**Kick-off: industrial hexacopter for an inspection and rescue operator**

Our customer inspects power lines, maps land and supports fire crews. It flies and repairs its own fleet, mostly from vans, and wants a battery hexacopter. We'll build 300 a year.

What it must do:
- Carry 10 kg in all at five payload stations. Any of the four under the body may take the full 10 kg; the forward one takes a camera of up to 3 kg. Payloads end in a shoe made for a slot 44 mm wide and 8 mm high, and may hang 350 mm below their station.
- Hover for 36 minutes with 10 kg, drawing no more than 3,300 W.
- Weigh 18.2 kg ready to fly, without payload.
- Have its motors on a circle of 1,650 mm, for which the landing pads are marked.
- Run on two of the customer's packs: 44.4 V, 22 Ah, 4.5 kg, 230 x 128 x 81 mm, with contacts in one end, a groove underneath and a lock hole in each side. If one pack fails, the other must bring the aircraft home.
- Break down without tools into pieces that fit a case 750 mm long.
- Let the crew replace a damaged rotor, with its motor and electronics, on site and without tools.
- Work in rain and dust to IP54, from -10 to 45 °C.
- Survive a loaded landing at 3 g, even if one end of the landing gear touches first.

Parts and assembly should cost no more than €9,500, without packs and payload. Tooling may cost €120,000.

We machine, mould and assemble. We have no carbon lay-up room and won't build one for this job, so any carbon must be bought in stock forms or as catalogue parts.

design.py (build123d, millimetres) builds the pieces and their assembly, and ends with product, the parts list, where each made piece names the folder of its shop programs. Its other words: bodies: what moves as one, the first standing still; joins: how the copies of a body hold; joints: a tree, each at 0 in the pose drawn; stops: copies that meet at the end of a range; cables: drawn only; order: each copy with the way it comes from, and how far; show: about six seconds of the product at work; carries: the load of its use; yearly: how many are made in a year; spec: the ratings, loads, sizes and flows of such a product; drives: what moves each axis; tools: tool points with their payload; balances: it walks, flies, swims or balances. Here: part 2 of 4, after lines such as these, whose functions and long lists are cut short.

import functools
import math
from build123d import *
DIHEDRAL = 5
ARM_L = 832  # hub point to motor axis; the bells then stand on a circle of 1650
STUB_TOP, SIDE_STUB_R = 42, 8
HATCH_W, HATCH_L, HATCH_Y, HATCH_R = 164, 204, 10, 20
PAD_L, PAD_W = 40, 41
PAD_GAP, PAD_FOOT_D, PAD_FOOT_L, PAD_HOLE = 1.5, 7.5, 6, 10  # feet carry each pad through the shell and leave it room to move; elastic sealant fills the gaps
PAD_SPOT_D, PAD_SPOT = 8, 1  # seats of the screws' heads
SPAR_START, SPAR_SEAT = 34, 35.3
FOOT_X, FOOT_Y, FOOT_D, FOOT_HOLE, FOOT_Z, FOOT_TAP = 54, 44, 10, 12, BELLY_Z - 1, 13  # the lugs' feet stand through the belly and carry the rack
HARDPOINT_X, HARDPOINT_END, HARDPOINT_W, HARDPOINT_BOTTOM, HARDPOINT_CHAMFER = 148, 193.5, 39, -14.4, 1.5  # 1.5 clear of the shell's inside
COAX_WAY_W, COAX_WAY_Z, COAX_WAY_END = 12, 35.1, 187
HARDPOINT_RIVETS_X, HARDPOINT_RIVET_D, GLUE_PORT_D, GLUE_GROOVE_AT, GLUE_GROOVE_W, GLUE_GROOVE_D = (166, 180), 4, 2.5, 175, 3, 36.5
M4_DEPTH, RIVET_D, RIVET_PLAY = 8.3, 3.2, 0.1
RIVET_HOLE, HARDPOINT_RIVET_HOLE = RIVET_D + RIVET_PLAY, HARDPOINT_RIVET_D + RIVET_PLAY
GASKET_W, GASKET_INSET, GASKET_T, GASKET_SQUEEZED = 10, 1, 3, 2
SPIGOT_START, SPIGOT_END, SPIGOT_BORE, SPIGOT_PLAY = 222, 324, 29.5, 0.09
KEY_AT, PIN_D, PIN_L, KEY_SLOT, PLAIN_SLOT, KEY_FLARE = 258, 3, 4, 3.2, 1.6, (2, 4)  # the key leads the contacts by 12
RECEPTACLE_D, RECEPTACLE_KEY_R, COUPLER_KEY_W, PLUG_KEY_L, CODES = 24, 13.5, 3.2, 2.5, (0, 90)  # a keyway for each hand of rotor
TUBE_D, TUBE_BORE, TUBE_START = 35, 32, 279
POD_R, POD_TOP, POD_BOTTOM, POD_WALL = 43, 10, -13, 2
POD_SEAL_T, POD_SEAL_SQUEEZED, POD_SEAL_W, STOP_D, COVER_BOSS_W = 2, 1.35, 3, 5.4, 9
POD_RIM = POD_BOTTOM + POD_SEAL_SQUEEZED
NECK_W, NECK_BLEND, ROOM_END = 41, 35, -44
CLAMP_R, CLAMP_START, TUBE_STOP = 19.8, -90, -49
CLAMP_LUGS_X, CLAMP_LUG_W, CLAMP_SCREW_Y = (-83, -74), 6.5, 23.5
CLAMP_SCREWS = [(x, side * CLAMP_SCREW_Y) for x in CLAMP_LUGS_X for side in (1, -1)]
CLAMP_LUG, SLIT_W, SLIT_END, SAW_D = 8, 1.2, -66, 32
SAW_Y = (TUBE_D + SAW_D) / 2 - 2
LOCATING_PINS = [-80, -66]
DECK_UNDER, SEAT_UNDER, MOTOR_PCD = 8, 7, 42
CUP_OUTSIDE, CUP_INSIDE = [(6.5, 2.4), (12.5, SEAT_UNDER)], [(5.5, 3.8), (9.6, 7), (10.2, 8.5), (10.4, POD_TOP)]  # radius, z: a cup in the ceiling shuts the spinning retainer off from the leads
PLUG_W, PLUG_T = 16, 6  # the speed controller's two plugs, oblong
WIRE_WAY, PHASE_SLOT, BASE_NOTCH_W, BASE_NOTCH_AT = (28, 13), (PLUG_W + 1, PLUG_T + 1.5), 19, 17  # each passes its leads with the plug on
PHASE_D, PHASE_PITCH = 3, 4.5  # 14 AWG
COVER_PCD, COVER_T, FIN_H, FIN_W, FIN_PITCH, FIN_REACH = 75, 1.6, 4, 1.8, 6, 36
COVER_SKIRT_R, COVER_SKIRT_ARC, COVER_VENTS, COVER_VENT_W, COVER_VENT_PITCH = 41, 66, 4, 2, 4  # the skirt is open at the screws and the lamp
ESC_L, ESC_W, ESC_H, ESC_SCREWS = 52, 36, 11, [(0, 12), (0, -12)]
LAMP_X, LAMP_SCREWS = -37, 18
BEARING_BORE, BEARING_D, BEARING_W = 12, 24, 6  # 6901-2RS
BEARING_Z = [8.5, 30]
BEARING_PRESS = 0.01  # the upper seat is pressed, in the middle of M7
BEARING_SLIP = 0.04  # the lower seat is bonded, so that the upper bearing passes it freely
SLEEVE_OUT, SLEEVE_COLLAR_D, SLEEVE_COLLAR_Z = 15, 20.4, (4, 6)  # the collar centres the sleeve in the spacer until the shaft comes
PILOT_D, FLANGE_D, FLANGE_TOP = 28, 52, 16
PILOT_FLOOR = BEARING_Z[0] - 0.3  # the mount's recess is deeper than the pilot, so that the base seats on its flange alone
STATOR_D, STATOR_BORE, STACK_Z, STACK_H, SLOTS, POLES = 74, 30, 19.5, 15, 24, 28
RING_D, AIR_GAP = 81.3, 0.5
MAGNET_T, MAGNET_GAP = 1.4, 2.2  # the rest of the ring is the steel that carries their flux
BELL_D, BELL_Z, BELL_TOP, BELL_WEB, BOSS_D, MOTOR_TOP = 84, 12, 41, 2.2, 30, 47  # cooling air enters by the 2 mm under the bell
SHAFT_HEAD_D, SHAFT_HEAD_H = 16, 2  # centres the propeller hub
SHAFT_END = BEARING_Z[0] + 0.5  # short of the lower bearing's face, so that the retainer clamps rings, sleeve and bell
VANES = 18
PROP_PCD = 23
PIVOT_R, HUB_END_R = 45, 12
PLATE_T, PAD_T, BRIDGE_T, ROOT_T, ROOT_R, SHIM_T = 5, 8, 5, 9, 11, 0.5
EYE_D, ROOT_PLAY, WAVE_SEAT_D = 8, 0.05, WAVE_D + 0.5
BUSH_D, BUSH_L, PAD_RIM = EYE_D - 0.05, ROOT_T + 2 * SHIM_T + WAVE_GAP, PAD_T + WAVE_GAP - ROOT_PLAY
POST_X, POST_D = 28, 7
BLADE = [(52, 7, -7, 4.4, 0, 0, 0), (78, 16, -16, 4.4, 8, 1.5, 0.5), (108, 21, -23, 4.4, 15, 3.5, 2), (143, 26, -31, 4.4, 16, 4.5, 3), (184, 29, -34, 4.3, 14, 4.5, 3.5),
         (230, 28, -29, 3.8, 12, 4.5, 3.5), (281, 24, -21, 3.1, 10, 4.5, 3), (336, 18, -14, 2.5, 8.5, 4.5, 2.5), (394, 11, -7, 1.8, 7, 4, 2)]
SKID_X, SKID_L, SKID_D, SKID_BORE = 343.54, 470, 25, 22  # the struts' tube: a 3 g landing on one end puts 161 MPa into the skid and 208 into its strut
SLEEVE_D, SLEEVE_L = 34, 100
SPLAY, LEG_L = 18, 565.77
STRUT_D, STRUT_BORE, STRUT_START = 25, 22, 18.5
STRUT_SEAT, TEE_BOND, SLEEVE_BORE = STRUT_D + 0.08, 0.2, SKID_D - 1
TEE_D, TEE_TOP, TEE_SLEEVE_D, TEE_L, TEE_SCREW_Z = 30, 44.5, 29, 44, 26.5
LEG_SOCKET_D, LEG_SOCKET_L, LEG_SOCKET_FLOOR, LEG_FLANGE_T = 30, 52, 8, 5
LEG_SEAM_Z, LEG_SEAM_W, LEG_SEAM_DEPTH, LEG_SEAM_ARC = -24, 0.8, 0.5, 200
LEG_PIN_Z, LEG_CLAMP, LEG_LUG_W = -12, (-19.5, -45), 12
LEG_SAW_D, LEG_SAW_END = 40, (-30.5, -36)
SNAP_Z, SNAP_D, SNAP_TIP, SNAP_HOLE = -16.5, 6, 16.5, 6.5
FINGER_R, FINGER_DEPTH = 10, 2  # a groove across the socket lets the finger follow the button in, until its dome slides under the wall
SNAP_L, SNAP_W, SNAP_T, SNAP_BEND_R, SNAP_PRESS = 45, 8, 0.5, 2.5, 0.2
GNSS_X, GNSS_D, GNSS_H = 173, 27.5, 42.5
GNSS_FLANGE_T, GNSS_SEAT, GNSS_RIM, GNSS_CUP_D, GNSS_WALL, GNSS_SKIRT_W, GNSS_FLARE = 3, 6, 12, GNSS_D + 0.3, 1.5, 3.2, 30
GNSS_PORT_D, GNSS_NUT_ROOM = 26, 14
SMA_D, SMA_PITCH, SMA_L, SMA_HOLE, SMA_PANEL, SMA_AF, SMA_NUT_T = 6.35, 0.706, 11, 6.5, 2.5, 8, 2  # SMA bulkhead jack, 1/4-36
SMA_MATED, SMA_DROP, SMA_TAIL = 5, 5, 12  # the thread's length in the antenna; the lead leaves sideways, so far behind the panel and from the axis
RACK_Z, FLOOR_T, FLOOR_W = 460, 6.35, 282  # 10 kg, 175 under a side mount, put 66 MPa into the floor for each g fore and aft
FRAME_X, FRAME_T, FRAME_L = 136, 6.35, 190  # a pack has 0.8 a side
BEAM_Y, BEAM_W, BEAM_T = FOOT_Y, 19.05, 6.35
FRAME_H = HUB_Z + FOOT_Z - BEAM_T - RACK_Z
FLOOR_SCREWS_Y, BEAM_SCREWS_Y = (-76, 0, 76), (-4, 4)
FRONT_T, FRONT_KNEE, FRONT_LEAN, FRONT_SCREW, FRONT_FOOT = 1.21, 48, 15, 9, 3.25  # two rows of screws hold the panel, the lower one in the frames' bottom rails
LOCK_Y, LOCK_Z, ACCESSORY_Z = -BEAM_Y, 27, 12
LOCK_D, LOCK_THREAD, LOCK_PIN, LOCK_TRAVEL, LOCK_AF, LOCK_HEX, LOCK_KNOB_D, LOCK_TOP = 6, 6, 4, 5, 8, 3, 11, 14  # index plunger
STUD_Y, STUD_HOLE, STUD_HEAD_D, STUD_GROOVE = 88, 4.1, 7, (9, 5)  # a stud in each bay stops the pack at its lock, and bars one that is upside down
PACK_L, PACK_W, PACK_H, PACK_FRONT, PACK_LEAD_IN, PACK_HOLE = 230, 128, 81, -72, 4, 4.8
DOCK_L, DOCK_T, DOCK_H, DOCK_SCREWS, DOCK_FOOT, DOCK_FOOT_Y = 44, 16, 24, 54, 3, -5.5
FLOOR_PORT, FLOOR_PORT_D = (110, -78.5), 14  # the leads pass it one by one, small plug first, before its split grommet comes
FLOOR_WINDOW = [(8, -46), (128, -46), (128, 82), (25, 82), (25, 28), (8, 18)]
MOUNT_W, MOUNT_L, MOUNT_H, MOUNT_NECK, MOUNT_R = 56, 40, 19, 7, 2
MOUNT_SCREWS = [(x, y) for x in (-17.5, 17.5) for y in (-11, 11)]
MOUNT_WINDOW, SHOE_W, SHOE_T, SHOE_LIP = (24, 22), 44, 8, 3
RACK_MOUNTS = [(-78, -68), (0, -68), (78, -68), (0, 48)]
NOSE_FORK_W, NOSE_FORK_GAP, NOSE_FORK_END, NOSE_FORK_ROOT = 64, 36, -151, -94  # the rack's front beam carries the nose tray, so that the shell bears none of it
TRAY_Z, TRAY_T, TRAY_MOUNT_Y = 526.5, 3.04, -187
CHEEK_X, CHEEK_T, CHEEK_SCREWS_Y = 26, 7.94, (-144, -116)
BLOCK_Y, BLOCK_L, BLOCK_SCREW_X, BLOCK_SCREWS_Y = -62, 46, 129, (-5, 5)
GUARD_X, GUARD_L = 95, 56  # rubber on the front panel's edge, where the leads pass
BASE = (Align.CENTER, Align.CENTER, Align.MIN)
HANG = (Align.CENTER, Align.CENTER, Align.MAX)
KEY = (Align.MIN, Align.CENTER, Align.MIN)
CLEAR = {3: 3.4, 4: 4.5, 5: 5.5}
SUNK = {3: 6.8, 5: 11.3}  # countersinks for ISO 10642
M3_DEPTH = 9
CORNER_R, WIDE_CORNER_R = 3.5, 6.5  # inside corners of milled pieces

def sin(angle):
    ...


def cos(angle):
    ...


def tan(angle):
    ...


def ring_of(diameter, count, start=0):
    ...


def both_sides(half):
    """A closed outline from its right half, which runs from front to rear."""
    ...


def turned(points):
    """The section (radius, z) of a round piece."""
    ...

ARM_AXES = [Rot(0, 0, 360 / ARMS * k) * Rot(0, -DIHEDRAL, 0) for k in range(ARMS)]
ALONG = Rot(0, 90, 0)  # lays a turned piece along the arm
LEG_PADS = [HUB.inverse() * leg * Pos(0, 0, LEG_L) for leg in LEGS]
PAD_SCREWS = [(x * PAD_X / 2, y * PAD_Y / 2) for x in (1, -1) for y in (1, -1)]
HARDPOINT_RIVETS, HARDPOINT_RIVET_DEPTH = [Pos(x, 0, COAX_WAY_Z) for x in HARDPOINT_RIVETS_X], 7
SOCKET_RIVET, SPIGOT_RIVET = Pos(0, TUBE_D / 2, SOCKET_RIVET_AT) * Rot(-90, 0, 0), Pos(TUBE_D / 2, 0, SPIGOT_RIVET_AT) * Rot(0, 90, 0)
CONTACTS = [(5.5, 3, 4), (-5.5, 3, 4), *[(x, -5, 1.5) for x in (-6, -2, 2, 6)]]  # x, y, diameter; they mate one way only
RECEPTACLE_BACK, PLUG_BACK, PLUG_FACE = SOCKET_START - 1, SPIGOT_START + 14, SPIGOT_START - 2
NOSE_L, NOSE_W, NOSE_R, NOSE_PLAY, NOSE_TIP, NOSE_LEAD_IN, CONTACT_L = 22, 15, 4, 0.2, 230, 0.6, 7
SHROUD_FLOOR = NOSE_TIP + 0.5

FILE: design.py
def make_arm_plug():
    with BuildPart() as body:
        revolve(turned([(0, PLUG_FACE), (16, PLUG_FACE), (16, SPIGOT_START), (SPIGOT_BORE / 2 - 0.05, SPIGOT_START), (SPIGOT_BORE / 2 - 0.05, PLUG_BACK), (0, PLUG_BACK)]), Axis.Z)
        with Locations((0, 0, SPIGOT_START)):
            Box(15.8, COUPLER_KEY_W - 0.1, PLUG_KEY_L - 0.2, align=KEY)
        with BuildSketch(Plane.XY.offset(PLUG_FACE)):
            RectangleRounded(NOSE_L + 2 * NOSE_PLAY, NOSE_W + 2 * NOSE_PLAY, NOSE_R + NOSE_PLAY)
        extrude(amount=SHROUD_FLOOR - PLUG_FACE, mode=Mode.SUBTRACT)
        chamfer(body.faces().sort_by(Axis.Z)[0].inner_wires()[0].edges(), NOSE_LEAD_IN)
        for x, y, d in CONTACTS:
            with Locations((x, y, SHROUD_FLOOR)):
                Cylinder(d / 2 - 0.03, CONTACT_L, align=HANG)
    return body.part


def make_arm_tube():
    with BuildPart() as tube:
        with BuildSketch(Plane.XY.offset(TUBE_START)):
            Circle(TUBE_D / 2)
            Circle(TUBE_BORE / 2, mode=Mode.SUBTRACT)
        extrude(amount=ARM_L + TUBE_STOP - TUBE_START)
        with Locations(*[Pos(-TUBE_D / 2, 0, ARM_L + x) * Rot(0, -90, 0) for x in LOCATING_PINS]):
            Hole(PIN_D / 2, PIN_L)
        with Locations(SPIGOT_RIVET):
            Hole(RIVET_HOLE / 2, PIN_L)
    return tube.part


def pod_outline(z, inset, end):
    """The pod's plan at height z: a circle that blends into the neck, cut square at x = end."""
    r, half, blend = POD_R - inset, NECK_W / 2 - inset, NECK_BLEND + inset
    centre = Vector(-math.sqrt((r + blend) ** 2 - (half + blend) ** 2), half + blend, z)
    axis, flip = Vector(0, 0, z), lambda p: Vector(p.X, -p.Y, p.Z)
    touch, stop = axis + (centre - axis).normalized() * r, max(end, centre.X)
    foot = Vector(stop, centre.Y - math.sqrt(blend ** 2 - (stop - centre.X) ** 2), z)
    middle = centre + ((touch + foot) / 2 - centre).normalized() * blend
    tail = [foot, flip(foot)] if stop == end else [foot, Vector(end, half, z), Vector(end, -half, z), flip(foot)]
    return Wire([Edge.make_three_point_arc(flip(touch), (r, 0, z), touch), Edge.make_three_point_arc(touch, middle, foot),
                 *[Edge.make_line(a, b) for a, b in zip(tail, tail[1:])], Edge.make_three_point_arc(flip(foot), flip(middle), flip(touch))])


def pod_loft(*levels):
    return Solid.make_loft([pod_outline(*level) for level in levels], ruled=True)


COVER_SCREWS = ring_of(COVER_PCD, 4, 45)
MOTOR_SCREWS = ring_of(MOTOR_PCD, 4, 45)
WIRE_AT = (0, MOTOR_PCD / 2)
TUBE_SEAT, MOTOR_SEAT = TUBE_D + 0.06, PILOT_D + 0.06


def cover_bosses():
    with BuildSketch() as bosses:
        with PolarLocations(COVER_PCD / 2 + 3, len(COVER_SCREWS), 45):
            SlotCenterToCenter(6, COVER_BOSS_W)
    return bosses.sketch


def mount_room():
    """The room for the speed controller, open below."""
    with BuildPart() as room:
        add(pod_loft((POD_RIM - 1, POD_WALL, ROOM_END), (DECK_UNDER, POD_WALL + 0.7, ROOM_END + 0.7)))
        fillet(room.faces().sort_by(Axis.Z)[-1].edges(), 1)
        with Locations((0, 0, SEAT_UNDER)):
            Cone(FLANGE_D / 2 + 0.5, FLANGE_D / 2 + 1.5, 3, align=BASE, mode=Mode.SUBTRACT)
        revolve(turned([(0, CUP_OUTSIDE[0][1]), *CUP_OUTSIDE, (0, SEAT_UNDER)]), Axis.Z, mode=Mode.SUBTRACT)
        extrude(cover_bosses().moved(Pos(0, 0, POD_RIM - 1.5)), amount=24, taper=-1.5, mode=Mode.SUBTRACT)
    return room.part


def retainer_well():
    return revolve(turned([(0, CUP_INSIDE[0][1]), *CUP_INSIDE, (0, POD_TOP)]), Axis.Z, mode=Mode.PRIVATE)


def wire_way():
    """From the tube into the controller's room."""
    with BuildPart() as passage:
        with BuildSketch(Plane.YZ.offset(TUBE_STOP - 1)):
            SlotOverall(*WIRE_WAY)
        extrude(amount=ROOM_END + 7 - TUBE_STOP, taper=2)
    return passage.part


def phase_slot():
    with BuildSketch() as slot:
        with Locations(WIRE_AT):
            SlotOverall(*PHASE_SLOT)
    return slot.sketch


def mount_form():
    """The outside of the motor mount: pod, neck, tube clamp and lugs, drafted both ways from the arm's axis."""
    with BuildPart() as form:
        add(pod_loft((POD_RIM, -POD_RIM * tan(1.5), CLAMP_START), (0, 0, CLAMP_START), (POD_TOP - 1, (POD_TOP - 1) * tan(1.5), CLAMP_START), (POD_TOP, 1.2, CLAMP_START)))
        add(revolve(turned([(0, CLAMP_START), (CLAMP_R, CLAMP_START), (CLAMP_R, TUBE_STOP + 1.5), (9, ROOM_END - 0.5), (0, ROOM_END - 0.5)]), Axis.Z, mode=Mode.PRIVATE).moved(ALONG))
        with BuildSketch() as lugs:
            with Locations(*[(x, 0) for x in CLAMP_LUGS_X]):
                SlotCenterToCenter(2 * CLAMP_SCREW_Y, CLAMP_LUG_W, rotation=90)
        extrude(lugs.sketch, amount=CLAMP_LUG, both=True, taper=1.5)
        with Locations(*[(x, y, POD_BOTTOM) for x, y in COVER_SCREWS]):  # the cover seats on these stops, which set the squeeze of its seal
            Cone(STOP_D / 2 - 0.1, STOP_D / 2, POD_SEAL_SQUEEZED, align=BASE)
    return form.part


def make_motor_mount():
    with BuildPart() as mount:
        add(mount_form())
        add([mount_room(), retainer_well(), wire_way()], mode=Mode.SUBTRACT)
        add(revolve(turned([(0, CLAMP_START), (TUBE_SEAT / 2 + 0.5, CLAMP_START), (TUBE_SEAT / 2, CLAMP_START + 0.5), (TUBE_SEAT / 2, TUBE_STOP), (0, TUBE_STOP)]),
                    Axis.Z, mode=Mode.PRIVATE).moved(ALONG), mode=Mode.SUBTRACT)
        with BuildSketch():  # the saw runs in along each side of the clamp
            with Locations(*[(SLIT_END - 20, side * SAW_Y) for side in (1, -1)]):
                SlotCenterToCenter(40, SAW_D)
        extrude(amount=SLIT_W / 2, both=True, mode=Mode.SUBTRACT)
        with Locations(*[(x, y, CLAMP_LUG) for x, y in CLAMP_SCREWS]):
            CounterBoreHole(1.5, CLEAR[3] / 2, CLAMP_LUG, 2 * CLAMP_LUG + 1)
        with Locations(*[(x, 0, CLAMP_R) for x in LOCATING_PINS]):
            Hole(PIN_D / 2, PIN_L)
        with Locations((0, 0, POD_TOP)):
            Hole(MOTOR_SEAT / 2, POD_TOP - PILOT_FLOOR)
            with Locations(*MOTOR_SCREWS):
                Hole(CLEAR[4] / 2, 6)
        extrude(phase_slot().moved(Pos(0, 0, SEAT_UNDER)), amount=POD_TOP - SEAT_UNDER, mode=Mode.SUBTRACT)
        with Locations(*[Pos(x, y, POD_BOTTOM) * Rot(180, 0, 0) for x, y in COVER_SCREWS]):
            Hole(1.5, M3_DEPTH)
    return mount.part


COVER_END = ROOM_END - 1.4
LAMP_HOLES = [(LAMP_X, side * LAMP_SCREWS / 2) for side in (1, -1)]


def cover_holes():
    return [*[(at, CLEAR[3]) for at in COVER_SCREWS + ESC_SCREWS + LAMP_HOLES], ((LAMP_X, 0), 5)]


def make_pod_cover():
    """Closes the pod and cools the speed controller; its inner face is z = 0."""
    with BuildPart() as cover:
        add(pod_loft((-COVER_T, 0.9, COVER_END), (0, 0.7, COVER_END)))
        with BuildSketch(Plane.XY.offset(-COVER_T)) as fins:
            for i in range(-5, 6):
                y = i * FIN_PITCH
                reach = math.sqrt(FIN_REACH ** 2 - y * y) if abs(i) < 4 else 20
                runs = [(max(-reach, LAMP_X + 11) if abs(i) < 4 else -reach, reach)]
                if abs(y) == ESC_SCREWS[0][1]:
                    runs = [(runs[0][0], -4.5), (4.5, reach)]
                for start, end in runs:
                    with Locations(((start + end) / 2, y)):
                        SlotOverall(end - start, FIN_W)
            for middle in (-90, 0, 90):
                with BuildLine(mode=Mode.PRIVATE):
                    arc = CenterArc((0, 0), COVER_SKIRT_R, middle - COVER_SKIRT_ARC / 2, COVER_SKIRT_ARC)
                SlotArc(arc, FIN_W)
            with Locations((COVER_SKIRT_R, 0)):
                with GridLocations(0, COVER_VENT_PITCH, 1, COVER_VENTS):
                    Rectangle(3 * FIN_W, COVER_VENT_W, mode=Mode.SUBTRACT)
        extrude(amount=-FIN_H, taper=3)
        for (x, y), d in cover_holes():
            with Locations((x, y, -COVER_T)):
                Cone(d / 2, d / 2 + 0.1, COVER_T, align=BASE, mode=Mode.SUBTRACT)
    return cover.part


def pod_seal_outline():
    with BuildSketch() as room:
        add(Face(pod_outline(0, 0.8 + POD_SEAL_W, COVER_END + 0.3 + POD_SEAL_W)))
        add(cover_bosses(), mode=Mode.SUBTRACT)
    with BuildSketch() as outline:
        add(Face(pod_outline(0, 0.8, COVER_END + 0.3)))
        add(room.sketch, mode=Mode.SUBTRACT)
        with Locations(*COVER_SCREWS):
            Circle(STOP_D / 2 + 0.1, mode=Mode.SUBTRACT)
    return outline.sketch


def make_pod_seal():
    with BuildPart() as seal:
        extrude(pod_seal_outline(), amount=POD_SEAL_T, dir=(0, 0, 1))
    return seal.part


def cased_unit(length, width, height, holes, radius=3):
    """A bought electronic unit: its case stands on z = 0, with M3 holes from below."""
    with BuildPart() as case:
        with BuildSketch():
            RectangleRounded(length, width, radius)
        extrude(amount=height)
        chamfer(case.faces().sort_by(Axis.Z)[-1].edges(), 1)
        with Locations(*holes):
            Cylinder(1.5, 7, align=BASE, mode=Mode.SUBTRACT)
    return case.part


ESC_PHASES, ESC_SUPPLY = Pos(-13, ESC_W / 2, ESC_H / 2), Pos(-ESC_L / 2, 0, ESC_H / 2) * Rot(0, 0, 90)  # sockets in its side and its inner end, each facing its own y
SOCKET_DEPTH, SOCKET_KEY = 4, 1.2


def make_speed_controller():
    with BuildPart() as controller:
        add(cased_unit(ESC_L, ESC_W, ESC_H, ESC_SCREWS))
        for socket, key in ((ESC_PHASES, PHASE_PITCH / 2), (ESC_SUPPLY, -PHASE_PITCH / 2)):
            with BuildSketch(Plane(socket * Rot(90, 0, 0))):
                SlotOverall(PLUG_W, PLUG_T)
                with Locations((key, PLUG_T / 2)):
                    Rectangle(SOCKET_KEY, 2 * SOCKET_KEY, mode=Mode.SUBTRACT)
            extrude(amount=SOCKET_DEPTH, mode=Mode.SUBTRACT)
    return controller.part


def make_navigation_lamp():
    with BuildPart() as lamp:
        with BuildSketch():
            SlotOverall(32, 18, rotation=90)
        extrude(amount=-16)
        fillet(lamp.faces().sort_by(Axis.Z)[0].edges(), 3)
        with Locations((0, LAMP_SCREWS / 2), (0, -LAMP_SCREWS / 2)):
            Hole(1.5, 8)
    return lamp.part


BASE_TOP, SPACER_L = BEARING_Z[1] + BEARING_W, BEARING_Z[1] - BEARING_Z[0] - BEARING_W


def base_notches():
    """Open to the rim: one takes the phase leads, the others save mass."""
    with BuildSketch() as notches:
        with PolarLocations(BASE_NOTCH_AT, len(MOTOR_SCREWS)):
            RectangleRounded(BASE_NOTCH_W, BASE_NOTCH_W, CORNER_R, align=(Align.MIN, Align.CENTER))
    return notches.sketch

def make_motor_base():
    seat, slip, stator = (BEARING_D - BEARING_PRESS) / 2, (BEARING_D + BEARING_SLIP) / 2, STATOR_BORE / 2 - 0.03
    with BuildPart() as base:
        revolve(turned([(seat + 0.3, BEARING_Z[0]), (PILOT_D / 2 - 0.3, BEARING_Z[0]), (PILOT_D / 2, BEARING_Z[0] + 0.3), (PILOT_D / 2, POD_TOP), (FLANGE_D / 2, POD_TOP), (FLANGE_D / 2, FLANGE_TOP),
                        (stator + 1.5, FLANGE_TOP), (stator + 1.5, STACK_Z), (stator, STACK_Z), (stator, BASE_TOP + 0.5), (stator - 0.5, BASE_TOP + 1), (seat - 1.5, BASE_TOP + 1),
                        (seat - 1.5, BASE_TOP), (seat, BASE_TOP), (seat, BEARING_Z[1]), (slip, BEARING_Z[1] - 0.5), (slip, BEARING_Z[0] + 0.3)]), Axis.Z)
        with Locations((0, 0, FLANGE_TOP)):
            with Locations(*MOTOR_SCREWS):
                Hole(2)  # M4
        extrude(base_notches().moved(Pos(0, 0, POD_TOP)), amount=FLANGE_TOP - POD_TOP, mode=Mode.SUBTRACT)
    return base.part


def ring(outside, bore, height):
    with BuildPart() as part:
        Cylinder(outside / 2, height, align=BASE)
        Hole(bore / 2)
    return part.part


def make_bearing_spacer():
    return ring(BEARING_D - 0.2, BEARING_D - 3, SPACER_L)


def make_bearing_sleeve():
    """Between the inner rings, matched in length to the spacer, so that no clamping force passes the balls."""
    bore, out, collar, (low, high) = BEARING_BORE / 2 + 0.05, SLEEVE_OUT / 2, SLEEVE_COLLAR_D / 2, SLEEVE_COLLAR_Z
    with BuildPart() as sleeve:
        revolve(turned([(bore, 0), (out, 0), (out, low), (collar, low), (collar, high), (out, high), (out, SPACER_L), (bore + 0.5, SPACER_L), (bore, SPACER_L - 0.5)]), Axis.Z)
    return sleeve.part


def make_bearing_inner():
    return ring(15.8, BEARING_BORE, BEARING_W)


def make_bearing_outer():
    with BuildPart() as outer:
        revolve(turned([(7.95, 0.3), (10.3, 0.3), (10.3, 0), (BEARING_D / 2 - 0.3, 0), (BEARING_D / 2, 0.3), (BEARING_D / 2, BEARING_W - 0.3), (BEARING_D / 2 - 0.3, BEARING_W),
                        (10.3, BEARING_W), (10.3, BEARING_W - 0.3), (7.95, BEARING_W - 0.3)]), Axis.Z)
    return outer.part


COIL_R, COIL_END = (26, 34.5), 2.8


def make_stator():
    with BuildPart() as stator:
        with BuildSketch():
            Circle(STATOR_D / 2)
            Circle(STATOR_D / 2 - 1.5, mode=Mode.SUBTRACT)
            with PolarLocations(STATOR_D / 2, SLOTS, 180 / SLOTS):
                Rectangle(5, 1.8, mode=Mode.SUBTRACT)
            with PolarLocations(STATOR_D / 2 - 7, SLOTS):
                Rectangle(12, 3)
            Circle(COIL_R[0] - 0.5)
            Circle(STATOR_BORE / 2, mode=Mode.SUBTRACT)
            with PolarLocations(MOTOR_PCD / 2 - 1, 8):
                Circle(3.2, mode=Mode.SUBTRACT)
        extrude(amount=STACK_H)
        with BuildSketch(Plane.YZ.offset(COIL_R[0])) as coil:
            with Locations((0, STACK_H / 2)):
                RectangleRounded(6.4, STACK_H + 2 * COIL_END, 2.5)
        wound = extrude(coil.sketch, amount=COIL_R[1] - COIL_R[0], mode=Mode.PRIVATE)
        with PolarLocations(0, SLOTS):
            add(wound)
    return stator.part


def make_magnet_ring():
    with BuildPart() as rotor:
        with BuildSketch():
            Circle(RING_D / 2)
            Circle(STATOR_D / 2 + AIR_GAP, mode=Mode.SUBTRACT)
            with PolarLocations(STATOR_D / 2 + AIR_GAP, POLES):
                Rectangle(2 * MAGNET_T, MAGNET_GAP, mode=Mode.SUBTRACT)
        extrude(amount=STACK_H)
    return rotor.part


PROP_SCREWS = ring_of(PROP_PCD, 4, 45)
BELL_WINDOWS, BELL_WINDOW_D = ring_of(55, 8, 22.5), 16
BELL_HUB_D, BELL_ROOF_D, SHAFT_SEAT, BELL_CHAMFER = 15.4, 80, BEARING_BORE - 0.03, 0.3


def make_motor_bell():
    seat, under, hole = RING_D / 2 + 0.04, BELL_TOP - BELL_WEB, SHAFT_SEAT / 2
    with BuildPart() as bell:
        revolve(turned([(hole, BASE_TOP), (BELL_HUB_D / 2, BASE_TOP), (BELL_HUB_D / 2, under), (BELL_ROOF_D / 2, under), (BELL_ROOF_D / 2, STACK_Z + STACK_H), (seat, STACK_Z + STACK_H), (seat, BELL_Z + 0.4), (seat + 0.4, BELL_Z),
                        (BELL_D / 2 - BELL_CHAMFER, BELL_Z), (BELL_D / 2, BELL_Z + BELL_CHAMFER), (BELL_D / 2, BELL_TOP - 0.5), (BELL_D / 2 - 0.5, BELL_TOP), (BOSS_D / 2, BELL_TOP), (BOSS_D / 2, MOTOR_TOP), (hole, MOTOR_TOP)]), Axis.Z)
        with Locations((0, 0, MOTOR_TOP)):
            with Locations(*PROP_SCREWS):
                Hole(1.5)  # M3
            with Locations(*BELL_WINDOWS):
                Hole(BELL_WINDOW_D / 2)
    return bell.part


SHAFT_TAP, SHAFT_BORE, SHAFT_BORE_L = 13, 8, 18


def make_motor_shaft():
    r, top = BEARING_BORE / 2, MOTOR_TOP + SHAFT_HEAD_H
    with BuildPart() as shaft:
        revolve(turned([(0, SHAFT_END + SHAFT_TAP), (2.5, SHAFT_END + SHAFT_TAP), (2.5, SHAFT_END), (r - 0.5, SHAFT_END), (r, SHAFT_END + 0.5), (r, MOTOR_TOP), (SHAFT_HEAD_D / 2, MOTOR_TOP),
                        (SHAFT_HEAD_D / 2, top - 0.5), (SHAFT_HEAD_D / 2 - 0.5, top), (SHAFT_BORE / 2, top), (SHAFT_BORE / 2, top - SHAFT_BORE_L), (0, top - SHAFT_BORE_L - SHAFT_BORE / 2 * tan(20))]), Axis.Z)
    return shaft.part


CAP_R, CAP_RIM_Z, CAP_TOP = BELL_D / 2 - 0.4, MOTOR_TOP - 3, MOTOR_TOP - 0.3  # the hub seats on the bell alone
CAP_T = 1.5


def make_fan_cap():
    """Keeps the rain off; its vanes fling the motor's air out under the rim."""
    r, hole, under = CAP_R, BOSS_D / 2 + 0.25, CAP_TOP - CAP_T
    with BuildPart() as cap:
        revolve(turned([(hole, BELL_TOP), (hole + 1.3, BELL_TOP), (hole + 1.4, under), (r - 1.5, under), (r - 1.4, CAP_RIM_Z), (r, CAP_RIM_Z), (r, CAP_TOP - 0.8), (r - 0.8, CAP_TOP), (hole - 0.1, CAP_TOP)]), Axis.Z)
        fillet(cap.edges().filter_by_position(Axis.Z, under - 0.1, under + 0.1), CAP_T / 2)
        with BuildSketch(Plane.XY.offset(BELL_TOP)):
            with PolarLocations(r - 8.6, VANES):
                Rectangle(15.6, 0.9)
        extrude(amount=under - BELL_TOP + 0.3, taper=-1)
    return cap.part


PIVOTS, PIVOT_HOLE = [(PIVOT_R, 0), (-PIVOT_R, 0)], 5.2
PILOT_SEAT = (SHAFT_HEAD_D + 0.06, SHAFT_HEAD_H + 0.3)


def make_hub_plate():
    with BuildPart() as plate:
        with BuildSketch() as outline:
            Rectangle(2 * PIVOT_R, 18)
            Circle(17)
            with Locations(*PIVOTS):
                Circle(HUB_END_R)
            fillet([v for v in outline.vertices() if abs(abs(v.Y) - 9) < 0.01], 8)
        extrude(amount=PLATE_T)
        with Locations(*PIVOTS):
            Cylinder(HUB_END_R, PAD_RIM, align=BASE)
            with Locations((0, 0, PAD_RIM)):
                CounterBoreHole(2.5, WAVE_SEAT_D / 2, PAD_RIM - PAD_T)  # M5
        with Locations(*PROP_SCREWS):
            Hole(CLEAR[3] / 2)
        Cylinder(PILOT_SEAT[0] / 2, PILOT_SEAT[1], align=BASE, mode=Mode.SUBTRACT)
    return plate.part


WEB_L, WEB_W, WEB_H, BRIDGE_CHAMFER = 28, 9, PAD_T + BUSH_L - PLATE_T, 3
BRIDGE_RIB_L, BRIDGE_RIB_W, BRIDGE_RIB_H = 76, 7, 1.5
WEB_HOLES, WEB_HOLE_D, WEB_HOLE_DEPTH = [(x, 0) for x in (-8.5, 0, 8.5)], 6.5, 16  # they save mass


def bridge_rib():
    with BuildSketch(Plane.XY.offset(BRIDGE_T)) as rib:
        SlotOverall(BRIDGE_RIB_L, BRIDGE_RIB_W)
    return rib.sketch


def make_hub_bridge():
    """Its underside, over the blade roots, is z = 0."""
    with BuildPart() as bridge:
        with BuildSketch():
            SlotCenterToCenter(2 * PIVOT_R, 2 * ROOT_R)
        extrude(amount=BRIDGE_T)
        chamfer(bridge.faces().sort_by(Axis.Z)[-1].edges(), BRIDGE_CHAMFER)
        with BuildSketch():  # waist, for the driver of the four hub screws
            with Locations((0, WEB_W / 2 + 10), (0, -WEB_W / 2 - 10)):
                RectangleRounded(WEB_L + 6, 20, CORNER_R)
        extrude(amount=BRIDGE_T, mode=Mode.SUBTRACT)
        with BuildSketch():  # web and blade stops
            RectangleRounded(WEB_L, WEB_W, 2)
            with Locations((POST_X, 0), (-POST_X, 0)):
                Circle(POST_D / 2)
        extrude(amount=-WEB_H)
        extrude(bridge_rib(), amount=BRIDGE_RIB_H)
        with Locations(*[(x, y, -WEB_H) for x, y in WEB_HOLES]):
            Cylinder(WEB_HOLE_D / 2, WEB_HOLE_DEPTH, align=BASE, mode=Mode.SUBTRACT)
        with Locations(*PIVOTS):
            Hole(PIVOT_HOLE / 2)
    return bridge.part


def make_pivot_bush():
    return ring(BUSH_D, PIVOT_HOLE, BUSH_L)


def aerofoil(radius, lead, trail, thick, pitch, camber, droop):
    """Upper and lower points of a cambered section with a blunt trailing edge, leading edge first."""
    chord, edge = lead - trail, 0.5
    sides = []
    for way in (1, -1):
        sides.append([])
        for t in (0, 0.015, 0.06, 0.16, 0.3, 0.5, 0.75, 1):
            half = (thick / 2 - edge) * 2.6 * math.sqrt(t) * (1 - t) + edge * t ** 0.06
            y, z = lead - t * chord, 4 * chord * camber / 100 * t * (1 - t) + way * half
            sides[-1].append(Vector(radius - PIVOT_R, y, z * cos(pitch) + y * tan(pitch) - droop))
    return sides


def blade_section(row):
    upper, lower = aerofoil(*row)
    return Wire([Edge.make_spline(upper[::-1] + lower[1:], parameters=list(range(15))), Edge.make_line(lower[-1], upper[-1])])


def blade_root():
    with BuildPart() as root:
        revolve(turned([(0, -ROOT_T / 2), (ROOT_R - 0.15, -ROOT_T / 2), (ROOT_R, 0), (ROOT_R - 0.15, ROOT_T / 2), (0, ROOT_T / 2)]), Axis.Z)
        for x, width, height in ((5, 12, 8.4), (13, 11, 7.6), (36, 3, 2)):  # the cuff runs out into the blade
            with BuildSketch(Plane.YZ.offset(x)):
                Ellipse(width / 2, height / 2)
        loft(ruled=True)
    return root.part


@functools.cache
def make_blade_ccw():
    """About its pivot, for a rotor that turns anticlockwise seen from above. Carbon composite, solid at root and neck."""
    with BuildPart() as blade:
        add(Solid.make_loft([blade_section(row) for row in BLADE]))
        add(blade_root())
        Cylinder(EYE_D / 2, 2 * ROOT_T, mode=Mode.SUBTRACT)
    return blade.part


def make_blade_cw():
    with BuildPart() as blade:
        add(make_blade_ccw().mirror(Plane.XZ))
    return blade.part


LEG_NECK_X, LEG_LUG_TOP = -LEG_SOCKET_D / 2 - 0.3, LEG_CLAMP[1] + 7
LEG_SEAM_SAW, SNAP_SEAT = 20, Pos(LEG_NECK_X, 0, SNAP_Z) * Rot(0, -90, 0)
LEG_SEAM_R = (LEG_SOCKET_D + LEG_SEAM_SAW) / 2 - LEG_SEAM_DEPTH
FINGER_X = LEG_NECK_X + FINGER_DEPTH - FINGER_R


def pad_outline():
    with BuildSketch() as outline:
        RectangleRounded(PAD_L, PAD_W, 4)
    return outline.sketch


def pad_feet(z):
    with BuildSketch(Plane.XY.offset(z)) as feet:
        with Locations(*PAD_SCREWS):
            Circle(PAD_FOOT_D / 2)
    return feet.sketch


def leg_socket_outline():
    with BuildSketch() as outline:
        Circle(LEG_SOCKET_D / 2)
        Rectangle(5 - LEG_CLAMP[0], LEG_LUG_W, align=(Align.MAX, Align.CENTER))
        fillet(outline.vertices().filter_by_position(Axis.X, -LEG_SOCKET_D / 2, 0), WIDE_CORNER_R)
    return outline.sketch


def make_leg_socket():
    """Its flange's top face is z = 0; the strut comes from below."""
    x, z = LEG_CLAMP
    with BuildPart() as socket:
        extrude(leg_socket_outline(), amount=-LEG_SOCKET_L)
        with BuildSketch(Plane.XZ):  # the rib stands out only at the clamp lug
            with Locations((LEG_NECK_X - 10, (LEG_LUG_TOP - LEG_FLANGE_T) / 2)):
                RectangleRounded(20, -LEG_LUG_TOP - LEG_FLANGE_T, WIDE_CORNER_R)
            with Locations((-PAD_L / 2 - 10, -10)):
                Rectangle(20, 20)
            with Locations((FINGER_X, SNAP_Z)):
                Circle(FINGER_R)
        extrude(amount=LEG_LUG_W, both=True, mode=Mode.SUBTRACT)
        extrude(pad_outline(), amount=-LEG_FLANGE_T)
        extrude(pad_feet(0), amount=PAD_FOOT_L)
        with BuildSketch(Plane.XY.offset(LEG_SEAM_Z)):  # seam
            with BuildLine(mode=Mode.PRIVATE):
                way = CenterArc((0, 0), LEG_SEAM_R, -LEG_SEAM_ARC / 2, LEG_SEAM_ARC)
            SlotArc(way, LEG_SEAM_SAW)
        extrude(amount=LEG_SEAM_W, dir=(0, 0, 1), mode=Mode.SUBTRACT)
        with Locations(Pos(0, 0, -LEG_SOCKET_L) * Rot(180, 0, 0)):
            CounterSinkHole(STRUT_SEAT / 2, STRUT_SEAT / 2 + 0.5, LEG_SOCKET_L - LEG_SOCKET_FLOOR, 90)
        with BuildSketch(Plane.XZ):  # slit
            with Locations((LEG_SAW_END[0], LEG_SAW_END[1] - 20)):
                SlotCenterToCenter(40, LEG_SAW_D, rotation=90)
        extrude(amount=SLIT_W / 2, both=True, mode=Mode.SUBTRACT)
        with Locations(Pos(x, LEG_LUG_W / 2, z) * Rot(-90, 0, 0)):
            CounterBoreHole(2, CLEAR[4] / 2, LEG_LUG_W / 2, LEG_LUG_W + 1)  # M4
        with Locations(Pos(0, 0, LEG_PIN_Z) * Rot(90, 0, 0)):
            Hole(PIN_D / 2)
        with Locations(SNAP_SEAT):
            Hole(SNAP_HOLE / 2, 5)
        with Locations(*[Pos(x, y, -LEG_FLANGE_T) * Rot(180, 0, 0) for x, y in PAD_SCREWS]):
            CounterBoreHole(CLEAR[4] / 2, PAD_SPOT_D / 2, PAD_SPOT, PAD_FOOT_L + LEG_FLANGE_T)
    return socket.part


HARDPOINT_TOP, LEG_FOOT = STUB_TOP + PAD_GAP - PAD_FOOT_L, LEG_PADS[0] * Pos(0, 0, PAD_FOOT_L)
HARDPOINT_TAPS = [*[Pos(GNSS_X + x, y, HARDPOINT_TOP) for x, y in PAD_SCREWS], *[LEG_FOOT * Pos(x, y) * Rot(180, 0, 0) for x, y in PAD_SCREWS]]
HARDPOINT_MOUTH, GLUE_PORT = ARM_AXES[0] * Pos(HARDPOINT_END, 0, 0) * ALONG, Pos(GNSS_X, 0, COAX_WAY_Z)


def hardpoint_outline():
    """Square to the leg below, level on top, and square to the spar at its mouth."""
    foot, toe = LEG_FOOT.position, (LEG_FOOT * Pos(PAD_L / 2, 0)).position
    mouth = [((HARDPOINT_END - z * sin(DIHEDRAL)) / cos(DIHEDRAL), z) for z in (toe.Z + 8, HARDPOINT_TOP)]
    with BuildSketch(Plane.XZ) as outline:
        Polygon((HARDPOINT_X, HARDPOINT_BOTTOM), (foot.X + (HARDPOINT_BOTTOM - foot.Z) / tan(SPLAY), HARDPOINT_BOTTOM), (toe.X, toe.Z), *mouth, (HARDPOINT_X, HARDPOINT_TOP), align=None)
    return outline.sketch


def coax_way():
    with BuildSketch() as way:
        with Locations((HARDPOINT_X, 0)):
            SlotOverall(2 * (COAX_WAY_END - HARDPOINT_X), COAX_WAY_W)
    return way.sketch


def make_hardpoint():
    """Riveted and bonded on a side spar, it takes the leg socket and the antenna base and touches no shell."""
    seat = SPAR_SEAT / 2
    with BuildPart() as block:
        extrude(hardpoint_outline(), amount=HARDPOINT_W / 2, both=True)
        chamfer(block.faces().filter_by(Axis.Y).edges(), HARDPOINT_CHAMFER)
        with Locations(HARDPOINT_MOUTH):
            CounterSinkHole(seat, seat + 0.5, HARDPOINT_END, 90)
        with Locations(ARM_AXES[0] * Pos(GLUE_GROOVE_AT, 0, 0) * ALONG):
            Cylinder(GLUE_GROOVE_D / 2, GLUE_GROOVE_W, mode=Mode.SUBTRACT)
        extrude(coax_way().moved(Pos(0, 0, COAX_WAY_Z)), amount=HARDPOINT_TOP, mode=Mode.SUBTRACT)
        with Locations(*HARDPOINT_TAPS):
            Hole(2, M4_DEPTH)
        with Locations(*HARDPOINT_RIVETS):
            Hole(HARDPOINT_RIVET_HOLE / 2, HARDPOINT_RIVET_DEPTH)
        with Locations(GLUE_PORT):
            Hole(GLUE_PORT_D / 2, HARDPOINT_RIVET_DEPTH)
    return block.part


def make_leg_strut():
    top = LEG_L - LEG_SOCKET_FLOOR
    with BuildPart() as strut:
        with BuildSketch(Plane.XY.offset(STRUT_START)):
            Circle(STRUT_D / 2)
            Circle(STRUT_BORE / 2, mode=Mode.SUBTRACT)
        extrude(amount=top - STRUT_START)
        with BuildSketch(Plane.XZ):
            with Locations((0, top)):  # notch for the socket's pin
                SlotOverall(13, PIN_D + 0.1, rotation=90)
            with Locations((0, TEE_SCREW_Z)):
                Circle(CLEAR[3] / 2 - 0.1)
        extrude(amount=STRUT_D, both=True, mode=Mode.SUBTRACT)
        with Locations(Pos(-STRUT_D / 2, 0, LEG_L + SNAP_Z) * Rot(0, -90, 0)):
            Hole(SNAP_D / 2 + 0.1, PIN_L)
    return strut.part


SNAP_LEAF_X = math.sqrt((STRUT_BORE / 2) ** 2 - (SNAP_W / 2) ** 2)  # the leaves' edges lie on the strut's bore


def make_leg_snap():
    """The bend and the back leaf of a snap button's hairpin, about the strut's axis at the button's height."""
    with BuildPart() as snap:
        with BuildSketch(Plane.XZ):
            with BuildLine():
                bend = CenterArc((SNAP_BEND_R + SNAP_T / 2 - SNAP_LEAF_X, -SNAP_L), SNAP_BEND_R, 180, 160)
                TangentArc(bend @ 1, (SNAP_LEAF_X + SNAP_PRESS - SNAP_T / 2, 0), tangent=bend % 1)
            trace(line_width=SNAP_T)
        extrude(amount=SNAP_W / 2, both=True)
    return snap.part


def make_snap_button():
    """The hairpin's front leaf, with the hollow, domed button that is drawn from it."""
    r, proud = SNAP_D / 2, SNAP_TIP - SNAP_LEAF_X
    with BuildPart() as button:
        with Locations((-SNAP_LEAF_X, 0, -SNAP_L)):
            Box(SNAP_T, SNAP_W, SNAP_L + SNAP_W / 2, align=KEY)
        with Locations(Pos(-SNAP_LEAF_X, 0, 0) * Rot(0, -90, 0)):
            Cylinder(r, proud, align=BASE)
        fillet(button.faces().sort_by(Axis.X)[0].edges(), r - SNAP_T)
        with Locations(Pos(SNAP_T - SNAP_LEAF_X, 0, 0) * Rot(0, 90, 0)):
            Hole(r - SNAP_T, proud - 1)
    return button.part


TEE_SHOULDER = TEE_SLEEVE_D / 2 + 0.5
TEE_WEDGE = [(TEE_SLEEVE_D / 2, 0), (TEE_D / 2, 10)]


def make_skid_tee():
    r, small = TEE_D / 2, TEE_SLEEVE_D / 2
    with BuildPart() as tee:
        with BuildSketch(Plane.XZ):
            Circle(small)
            Polygon(*both_sides([*TEE_WEDGE, (r, TEE_TOP)]), align=None)
        extrude(amount=r, both=True)
        with BuildSketch(Plane.XY.offset(TEE_SHOULDER)):
            Rectangle(2 * TEE_D, 2 * TEE_D)
            Circle(r - 0.1, mode=Mode.SUBTRACT)
        extrude(amount=TEE_TOP, mode=Mode.SUBTRACT)
        Cylinder(small, TEE_L, rotation=(90, 0, 0))
        Cylinder((SKID_D + TEE_BOND) / 2, TEE_L, rotation=(90, 0, 0), mode=Mode.SUBTRACT)
        with Locations((0, 0, TEE_TOP)):
            CounterSinkHole((STRUT_D + TEE_BOND) / 2, STRUT_D / 2 + 0.5, TEE_TOP - STRUT_START, 90)
        with Locations(Pos(0, 0, TEE_SCREW_Z) * Rot(90, 0, 0)):
            Hole(CLEAR[3] / 2)
    return tee.part


def make_skid_tube():
    return ring(SKID_D, SKID_BORE, SKID_L)


def make_skid_sleeve():
    return ring(SLEEVE_D, SLEEVE_BORE, SLEEVE_L)


GNSS_CUP_R = GNSS_D / 2 + GNSS_WALL
GNSS_SKIRT_R, GNSS_SKIRT_TOP = GNSS_CUP_R + GNSS_SKIRT_W, GNSS_FLANGE_T + GNSS_SKIRT_W / tan(GNSS_FLARE)


def make_antenna_base():
    with BuildPart() as base:
        extrude(pad_outline(), amount=GNSS_FLANGE_T)
        extrude(pad_feet(0), amount=-PAD_FOOT_L)
        revolve(turned([(0, GNSS_FLANGE_T), (GNSS_SKIRT_R, GNSS_FLANGE_T), (GNSS_CUP_R, GNSS_SKIRT_TOP), (GNSS_CUP_R, GNSS_RIM), (0, GNSS_RIM)]), Axis.Z)
        with Locations((0, 0, GNSS_RIM)):
            Hole(GNSS_CUP_D / 2, GNSS_RIM - GNSS_SEAT)
            CounterBoreHole(SMA_HOLE / 2, GNSS_NUT_ROOM / 2, GNSS_RIM - SMA_PANEL)
            with Locations(*PAD_SCREWS):
                CounterBoreHole(CLEAR[4] / 2, PAD_SPOT_D / 2, GNSS_RIM - GNSS_FLANGE_T + PAD_SPOT)
    return base.part


def make_gnss_antenna():
    with BuildPart() as antenna:
        Cylinder(GNSS_D / 2, GNSS_H, align=BASE)
        fillet(antenna.edges().sort_by(Axis.Z)[-1], 1.5)
        Cylinder(SMA_D / 2, SMA_MATED + 0.6, align=BASE, mode=Mode.SUBTRACT)  # its coupling; the centre pins of antennas and aerials are left out
    return antenna.part


def make_coax_jack():
    """Its hexagon bears on the panel at z = 0; the lead leaves along -x."""
    with BuildPart() as jack:
        Cylinder(SMA_D / 2, SMA_L, align=BASE)
        with BuildSketch():
            RegularPolygon(SMA_AF / 2, 6, major_radius=False)
        extrude(amount=-SMA_NUT_T)
        with Locations((0, 0, -SMA_DROP)):
            Box(6, 6, 2 * (SMA_DROP - SMA_NUT_T))
            Cylinder(1.9, SMA_TAIL, rotation=(0, -90, 0), align=BASE)
    return jack.part


def make_coax_nut():
    with BuildPart() as nut:
        with BuildSketch():
            RegularPolygon(SMA_AF / 2, 6, major_radius=False)
            Circle(SMA_D / 2, mode=Mode.SUBTRACT)
        extrude(amount=SMA_NUT_T)
    return nut.part


def make_hatch_gasket():
    with BuildPart() as gasket:
        with BuildSketch():
            for grow, mode in ((GASKET_INSET + GASKET_W, Mode.ADD), (GASKET_INSET, Mode.SUBTRACT)):
                RectangleRounded(HATCH_W + 2 * grow, HATCH_L + 2 * grow, HATCH_R + grow, mode=mode)
        extrude(amount=GASKET_T)
    return gasket.part


FRAME_FRONT = -FRAME_L / 2
FRONT_SCREW_AT = (FRAME_FRONT + FRONT_SCREW * sin(FRONT_LEAN), FRONT_KNEE + FRONT_SCREW * cos(FRONT_LEAN))
RAIL, POST_W, REAR_POST_W = 6.5, 14, 7
FRAME_TAPS = [*[Pos(x, 0) * Rot(90, 0, 0) for x in FLOOR_SCREWS_Y], *[Pos(side * BEAM_Y + x, FRAME_H) * Rot(-90, 0, 0) for side in (1, -1) for x in BEAM_SCREWS_Y],
              Pos(*FRONT_SCREW_AT) * Rot(0, 0, -FRONT_LEAN) * Rot(0, -90, 0), Pos(FRAME_FRONT, FRONT_FOOT) * Rot(0, -90, 0)]


def frame_outline():
    """x runs to the rear, y up."""
    low, high, post, rear = RAIL, FRAME_H - RAIL, BEAM_Y - POST_W / 2, BEAM_Y - REAR_POST_W / 2
    with BuildSketch() as outline:
        Polygon((FRAME_FRONT, 0), (-FRAME_FRONT, 0), (-FRAME_FRONT, 14), (BEAM_Y + 20, FRAME_H), (FRAME_FRONT + (FRAME_H - FRONT_KNEE) * tan(FRONT_LEAN), FRAME_H), (FRAME_FRONT, FRONT_KNEE), align=None)
        with BuildSketch(mode=Mode.SUBTRACT) as windows:
            Polygon((FRAME_FRONT + 5, low), (-post - POST_W, low), (-post - POST_W, high), (FRAME_FRONT + 16, high), (FRAME_FRONT + 14, FRONT_KNEE), (FRAME_FRONT + 5, FRONT_KNEE - 10), align=None)
            Polygon((-post, low + 3), (rear - 4, high), (-post, high), align=None)
            Polygon((4 - post, low), (rear, low), (rear, high - 3), align=None)
            Polygon((rear + REAR_POST_W, low), (-FRAME_FRONT - 3.5, low), (BEAM_Y + 13, high - 6), (rear + REAR_POST_W, high - 6), align=None)
            fillet(windows.vertices(), 3.5)
    return outline.sketch


def make_rack_frame():
    with BuildPart() as frame:
        extrude(frame_outline(), amount=FRAME_T / 2, both=True)
        with Locations((LOCK_Y, LOCK_Z)):
            Hole(LOCK_D / 2)  # M6
        with Locations((LOCK_Y, ACCESSORY_Z)):
            Hole(1.5)  # M3
        with Locations(*FRAME_TAPS):
            Hole(1.5, M3_DEPTH)
    return frame.part


FRAMES_X = (-FRAME_X, 0, FRAME_X)
FLOOR_FRONT = FRAME_FRONT + 5
DOCK_Y = PACK_FRONT - DOCK_T / 2 - 0.5  # the stud takes the blow of a pack, not the dock
STUDS = [(side * FRAME_X / 2, STUD_Y) for side in (1, -1)]
MOUNT_HOLES = [(x + u, y + v) for x, y in RACK_MOUNTS for u, v in MOUNT_SCREWS]
BLOCK_HOLES = [(side * BLOCK_SCREW_X, BLOCK_Y + y) for side in (1, -1) for y in BLOCK_SCREWS_Y]
FRAME_HOLES = [(x, y) for x in FRAMES_X for y in FLOOR_SCREWS_Y]
DOCK_HOLES = [(side * FRAME_X / 2 + way * DOCK_SCREWS / 2, DOCK_Y + DOCK_FOOT_Y) for side in (1, -1) for way in (1, -1)]


def floor_outline():
    """The floor's plan, with windows to save mass and to reach the rack's bolts."""
    with BuildSketch() as outline:
        with Locations((0, (FLOOR_FRONT + FRAME_L / 2) / 2)):
            Rectangle(FLOOR_W, FRAME_L / 2 - FLOOR_FRONT)
        fillet(outline.vertices(), 3)
        with BuildSketch(mode=Mode.SUBTRACT) as windows:
            for side in (1, -1):
                Polygon(*[(side * x, y) for x, y in FLOOR_WINDOW][::side], align=None)
            fillet(windows.vertices(), 6)
        with Locations(*[(side * FLOOR_PORT[0], FLOOR_PORT[1]) for side in (1, -1)]):
            Circle(FLOOR_PORT_D / 2, mode=Mode.SUBTRACT)
    return outline.sketch


def make_rack_floor():
    """Its top face is z = 0."""
    with BuildPart() as floor:
        extrude(floor_outline(), amount=-FLOOR_T)
        with Locations(*MOUNT_HOLES, *BLOCK_HOLES, *[Pos(x, y, -FLOOR_T) * Rot(180, 0, 0) for x, y in FRAME_HOLES]):
            CounterSinkHole(CLEAR[3] / 2, SUNK[3] / 2, FLOOR_T, 90)
        with Locations(*DOCK_HOLES):
            Hole(1.5, FLOOR_T)
        with Locations(*STUDS):
            Hole(STUD_HOLE / 2, FLOOR_T)
    return floor.part


FRONT_W, FRONT_BEND_R = 2 * FRAME_X + FRAME_T + 2, 2
FRONT_UPPER = (FRAME_H - FRONT_KNEE) / cos(FRONT_LEAN) - 0.6  # the nose beam passes over the panel
KNEE = Pos(0, FRAME_FRONT, FRONT_KNEE) * Rot(-FRONT_LEAN, 0, 0)

LOUVRES = [(8, 114), (15.5, 109), (23, 101)]  # up the leaning part, reach from the middle


def front_slots():
    """Air slots and screw holes of the leaning part: x across, y up from the knee."""
    with BuildSketch() as slots:
        for side in (1, -1):
            for up, reach in LOUVRES:
                with Locations((side * (reach + 12) / 2, up)):
                    SlotOverall(reach - 12, 3)
            with Locations((side * 119, 19)):
                SlotOverall(20, 3, rotation=-side * 50)
        with Locations(*[(x, FRONT_SCREW) for x in FRAMES_X]):
            Circle(CLEAR[3] / 2)
    return slots.sketch


def foot_slots():
    """Three upright slots and the lower screw holes: x across, y up from the floor."""
    with BuildSketch() as slots:
        for x, width in ((-8, 3), (0, 6), (8, 3)):
            with Locations((x, 20)):
                RectangleRounded(width, 22, 1.2)
        with Locations(*[(x, FRONT_FOOT) for x in FRAMES_X]):
            Circle(CLEAR[3] / 2)
    return slots.sketch


def make_rack_front():
    with BuildPart() as panel:
        with BuildSketch(Plane.YZ) as section:
            knee = FRONT_T * tan(FRONT_LEAN / 2)
            top = [(KNEE * Pos(0, -t, FRONT_UPPER)).position for t in (0, FRONT_T)]
            Polygon((FRAME_FRONT - FRONT_T, -FLOOR_T), (FRAME_FRONT, -FLOOR_T), (FRAME_FRONT, FRONT_KNEE), *[(p.Y, p.Z) for p in top], (FRAME_FRONT - FRONT_T, FRONT_KNEE + knee), align=None)
            fillet(section.vertices().sort_by_distance((FRAME_FRONT, FRONT_KNEE))[0], FRONT_BEND_R)
            fillet(section.vertices().sort_by_distance((FRAME_FRONT - FRONT_T, FRONT_KNEE + knee))[0], FRONT_BEND_R + FRONT_T)
        extrude(amount=FRONT_W / 2, both=True)
        extrude(front_slots().moved(KNEE * Rot(90, 0, 0)), amount=FRONT_T, mode=Mode.SUBTRACT)
        extrude(foot_slots().moved(Pos(0, FRAME_FRONT) * Rot(90, 0, 0)), amount=FRONT_T, mode=Mode.SUBTRACT)
    return panel.part


BEAM_HOLES = [(x, y) for x in FRAMES_X for y in BEAM_SCREWS_Y]
BEAM_BOLTS = [Pos(x, 0) * Rot(180, 0, 0) for x in (FOOT_X, -FOOT_X)]


def make_rack_beam():
    with BuildPart() as beam:
        Box(FLOOR_W, BEAM_W, BEAM_T, align=BASE)
        with Locations(*[(x, y, BEAM_T) for x, y in BEAM_HOLES]):
            CounterSinkHole(CLEAR[3] / 2, SUNK[3] / 2, BEAM_T, 90)
        with Locations(*BEAM_BOLTS):
            CounterSinkHole(CLEAR[5] / 2, SUNK[5] / 2, BEAM_T, 90)
    return beam.part


def make_edge_guard():
    """Grips the front panel's top edge, which is z = 0."""
    with BuildPart() as guard:
        with Locations((0, -FRONT_T / 2, 1.2)):
            Box(GUARD_L, FRONT_T + 2.4, 7, align=HANG)
        fillet(guard.faces().sort_by(Axis.Z)[-1].edges().filter_by(Axis.X), 1.2)
        Box(GUARD_L, FRONT_T, 7, align=(Align.CENTER, Align.MAX, Align.MAX), mode=Mode.SUBTRACT)
    return guard.part


def make_lock_body():
    """Index plunger: its hexagon bears at z = 0."""
    with BuildPart() as body:
        with BuildSketch():
            RegularPolygon(LOCK_AF / 2, 6, major_radius=False)
        extrude(amount=LOCK_HEX)
        Cylinder(LOCK_D / 2, LOCK_THREAD, align=HANG)
        Hole(LOCK_PIN / 2 + 0.03)
    return body.part


def make_lock_plunger():
    tip, pin, neck, knob = -LOCK_THREAD - LOCK_TRAVEL, LOCK_PIN / 2, LOCK_AF / 2 - 0.5, LOCK_KNOB_D / 2
    with BuildPart() as plunger:
        revolve(turned([(0, tip), (pin - 1, tip), (pin, tip + 1), (pin, LOCK_HEX), (neck, LOCK_HEX), (neck, LOCK_HEX + 2), (knob, LOCK_TOP - 3), (knob, LOCK_TOP - 0.5), (knob - 0.5, LOCK_TOP), (0, LOCK_TOP)]), Axis.Z)
    return plunger.part


# The live side has the sunk sockets; the blades are the dock's, and dead behind their diodes while a bay is empty. The short signal blades break first, and switch the pack off
DOCK_BLADES = [(-14, 12, 9.5), (14, 12, 9.5), (-4, 2, 6.5), (0, 2, 6.5), (4, 2, 6.5)]  # x, width, length
DOCK_BLADE_T, DOCK_BLADE_TIP = 3, 0.8


def make_battery():
    """Stands on z = 0, its contact face at y = 0."""
    with BuildPart() as pack:
        Box(PACK_W, PACK_L, PACK_H, align=(Align.CENTER, Align.MIN, Align.MIN))
        fillet(pack.edges().filter_by(Axis.Y), 6)
        chamfer(pack.faces().filter_by(Axis.Y).edges(), PACK_LEAD_IN)  # the nose finds the bay and pushes the plunger back
        width, depth = STUD_GROOVE
        Box(width, STUD_Y + STUD_HEAD_D / 2 - PACK_FRONT, depth, align=(Align.CENTER, Align.MIN, Align.MIN), mode=Mode.SUBTRACT)
        with BuildSketch():
            Polygon(*both_sides([(width / 2 + PACK_LEAD_IN, 0), (width / 2, 3 * PACK_LEAD_IN)]), align=None)
        extrude(amount=depth, mode=Mode.SUBTRACT)
        with BuildSketch(Plane.XY.offset(PACK_H / 2)):  # carrying handle
            with Locations((0, PACK_L)):
                RectangleRounded(90, 52, 10)
                RectangleRounded(74, 38, 4, mode=Mode.SUBTRACT)
        extrude(amount=7, both=True)
        for x, width, length in DOCK_BLADES:
            with BuildSketch(Plane.XZ):
                with Locations((x, DOCK_H / 2)):
                    Rectangle(width + 0.1, DOCK_BLADE_T + 0.1)
                    mouth = Rectangle(width + 1.3, DOCK_BLADE_T + 1.3, mode=Mode.PRIVATE)
            extrude(amount=-length - 0.5, mode=Mode.SUBTRACT)
            extrude(Plane.XZ * mouth, amount=-0.6, taper=45, mode=Mode.SUBTRACT)
        with Locations(*[Pos(side * PACK_W / 2, LOCK_Y - PACK_FRONT, LOCK_Z) * Rot(0, side * 90, 0) for side in (1, -1)]):
            CounterSinkHole(PACK_HOLE / 2, PACK_HOLE / 2 + 0.6, LOCK_TRAVEL, 90)
    return pack.part


def make_battery_dock():
    with BuildPart() as dock:
        Box(DOCK_L, DOCK_T, DOCK_H, align=BASE)
        with BuildSketch():
            with Locations((0, DOCK_FOOT_Y)):
                SlotCenterToCenter(DOCK_SCREWS, 8)
        extrude(amount=DOCK_FOOT)
        with Locations((DOCK_SCREWS / 2, DOCK_FOOT_Y), (-DOCK_SCREWS / 2, DOCK_FOOT_Y)):
            Hole(CLEAR[3] / 2)
        for x, width, length in DOCK_BLADES:
            with Locations((x, DOCK_T / 2, DOCK_H / 2)):
                Box(width, length, DOCK_BLADE_T, align=(Align.CENTER, Align.MIN, Align.CENTER))
            chamfer(dock.faces(Select.LAST).sort_by(Axis.Y)[-1].edges(), DOCK_BLADE_TIP)
    return dock.part


MOUNT_BOTTOM = -MOUNT_NECK - MOUNT_H
SHOE_Z = MOUNT_BOTTOM + SHOE_LIP
SHOE_FRONT, SHOE_R, SHOE_GRIP, MOUNT_NOTCH, MOUNT_ROOF, CONNECTOR_H = 3 - MOUNT_L / 2, 12.5, 4, 7, -10.5, 8
MOUNT_LOCK = Pos(MOUNT_W / 2, 4, SHOE_Z + SHOE_T / 2) * ALONG


def shoe_outline(inset=0):
    with BuildSketch() as outline:
        with Locations((0, SHOE_FRONT + inset)):
            RectangleRounded(SHOE_W - 2 * inset, MOUNT_L + SHOE_R - 2 * inset, SHOE_R - inset, align=(Align.CENTER, Align.MIN))
    return outline.sketch


def mount_neck():
    with BuildSketch() as outline:
        RectangleRounded(SHOE_W, MOUNT_L - 8, 3)
    return outline.sketch


def make_payload_mount():
    """Hangs from z = 0. A payload's shoe slides into the T-slot from the rear."""
    with BuildPart() as mount:
        extrude(mount_neck(), amount=-MOUNT_NECK)
        with BuildSketch(Plane.XY.offset(-MOUNT_NECK)):
            RectangleRounded(MOUNT_W, MOUNT_L, MOUNT_R)
        extrude(amount=-MOUNT_H)
        extrude(shoe_outline(SHOE_GRIP).moved(Pos(0, 0, MOUNT_BOTTOM)), amount=MOUNT_ROOF - MOUNT_BOTTOM, mode=Mode.SUBTRACT)
        extrude(shoe_outline().moved(Pos(0, 0, SHOE_Z)), amount=SHOE_T, mode=Mode.SUBTRACT)
        with BuildSketch():
            RectangleRounded(*MOUNT_WINDOW, CORNER_R)
        extrude(amount=SHOE_Z + SHOE_T, mode=Mode.SUBTRACT)
        with Locations((0, MOUNT_L / 2 - 5, 0)):  # cable notch
            Box(MOUNT_NOTCH, 12, 2 * MOUNT_NECK, mode=Mode.SUBTRACT)
        with Locations(*MOUNT_SCREWS):
            Hole(1.5, M3_DEPTH)
        with Locations(MOUNT_LOCK):
            Hole(LOCK_D / 2, LOCK_THREAD + 1)  # M6
    return mount.part


def make_payload_connector():
    with BuildPart() as connector:
        with BuildSketch():
            RectangleRounded(MOUNT_WINDOW[0] - 0.2, MOUNT_WINDOW[1] - 0.2, CORNER_R)
        extrude(amount=CONNECTOR_H)
        with GridLocations(3.5, 6, 6, 2):
            Cylinder(0.8, 1.5, align=HANG)
    return connector.part


TRAY_HOLES = [(x, TRAY_MOUNT_Y + y) for x, y in MOUNT_SCREWS]
CHEEK_HOLES = [(x, y) for x in (CHEEK_X, -CHEEK_X) for y in CHEEK_SCREWS_Y]


def make_nose_beam():
    """The rack's front beam. Its fork runs forward under the belly, 1 clear of the shell, and carries the nose tray."""
    end, root = NOSE_FORK_END + BEAM_Y, NOSE_FORK_ROOT + BEAM_Y
    with BuildPart() as beam:
        add(make_rack_beam())
        with BuildSketch() as fork:
            Polygon(*both_sides([(NOSE_FORK_GAP / 2, root), (NOSE_FORK_GAP / 2, end), (NOSE_FORK_W / 2, end), (NOSE_FORK_W / 2, 1 - BEAM_W / 2)]), align=None)
            fillet([v for v in fork.vertices() if v.Y < -BEAM_W], 3)
        extrude(amount=BEAM_T)
        with Locations(*[(x, y + BEAM_Y, BEAM_T) for x, y in CHEEK_HOLES]):
            Hole(2, BEAM_T)  # M4
    return beam.part
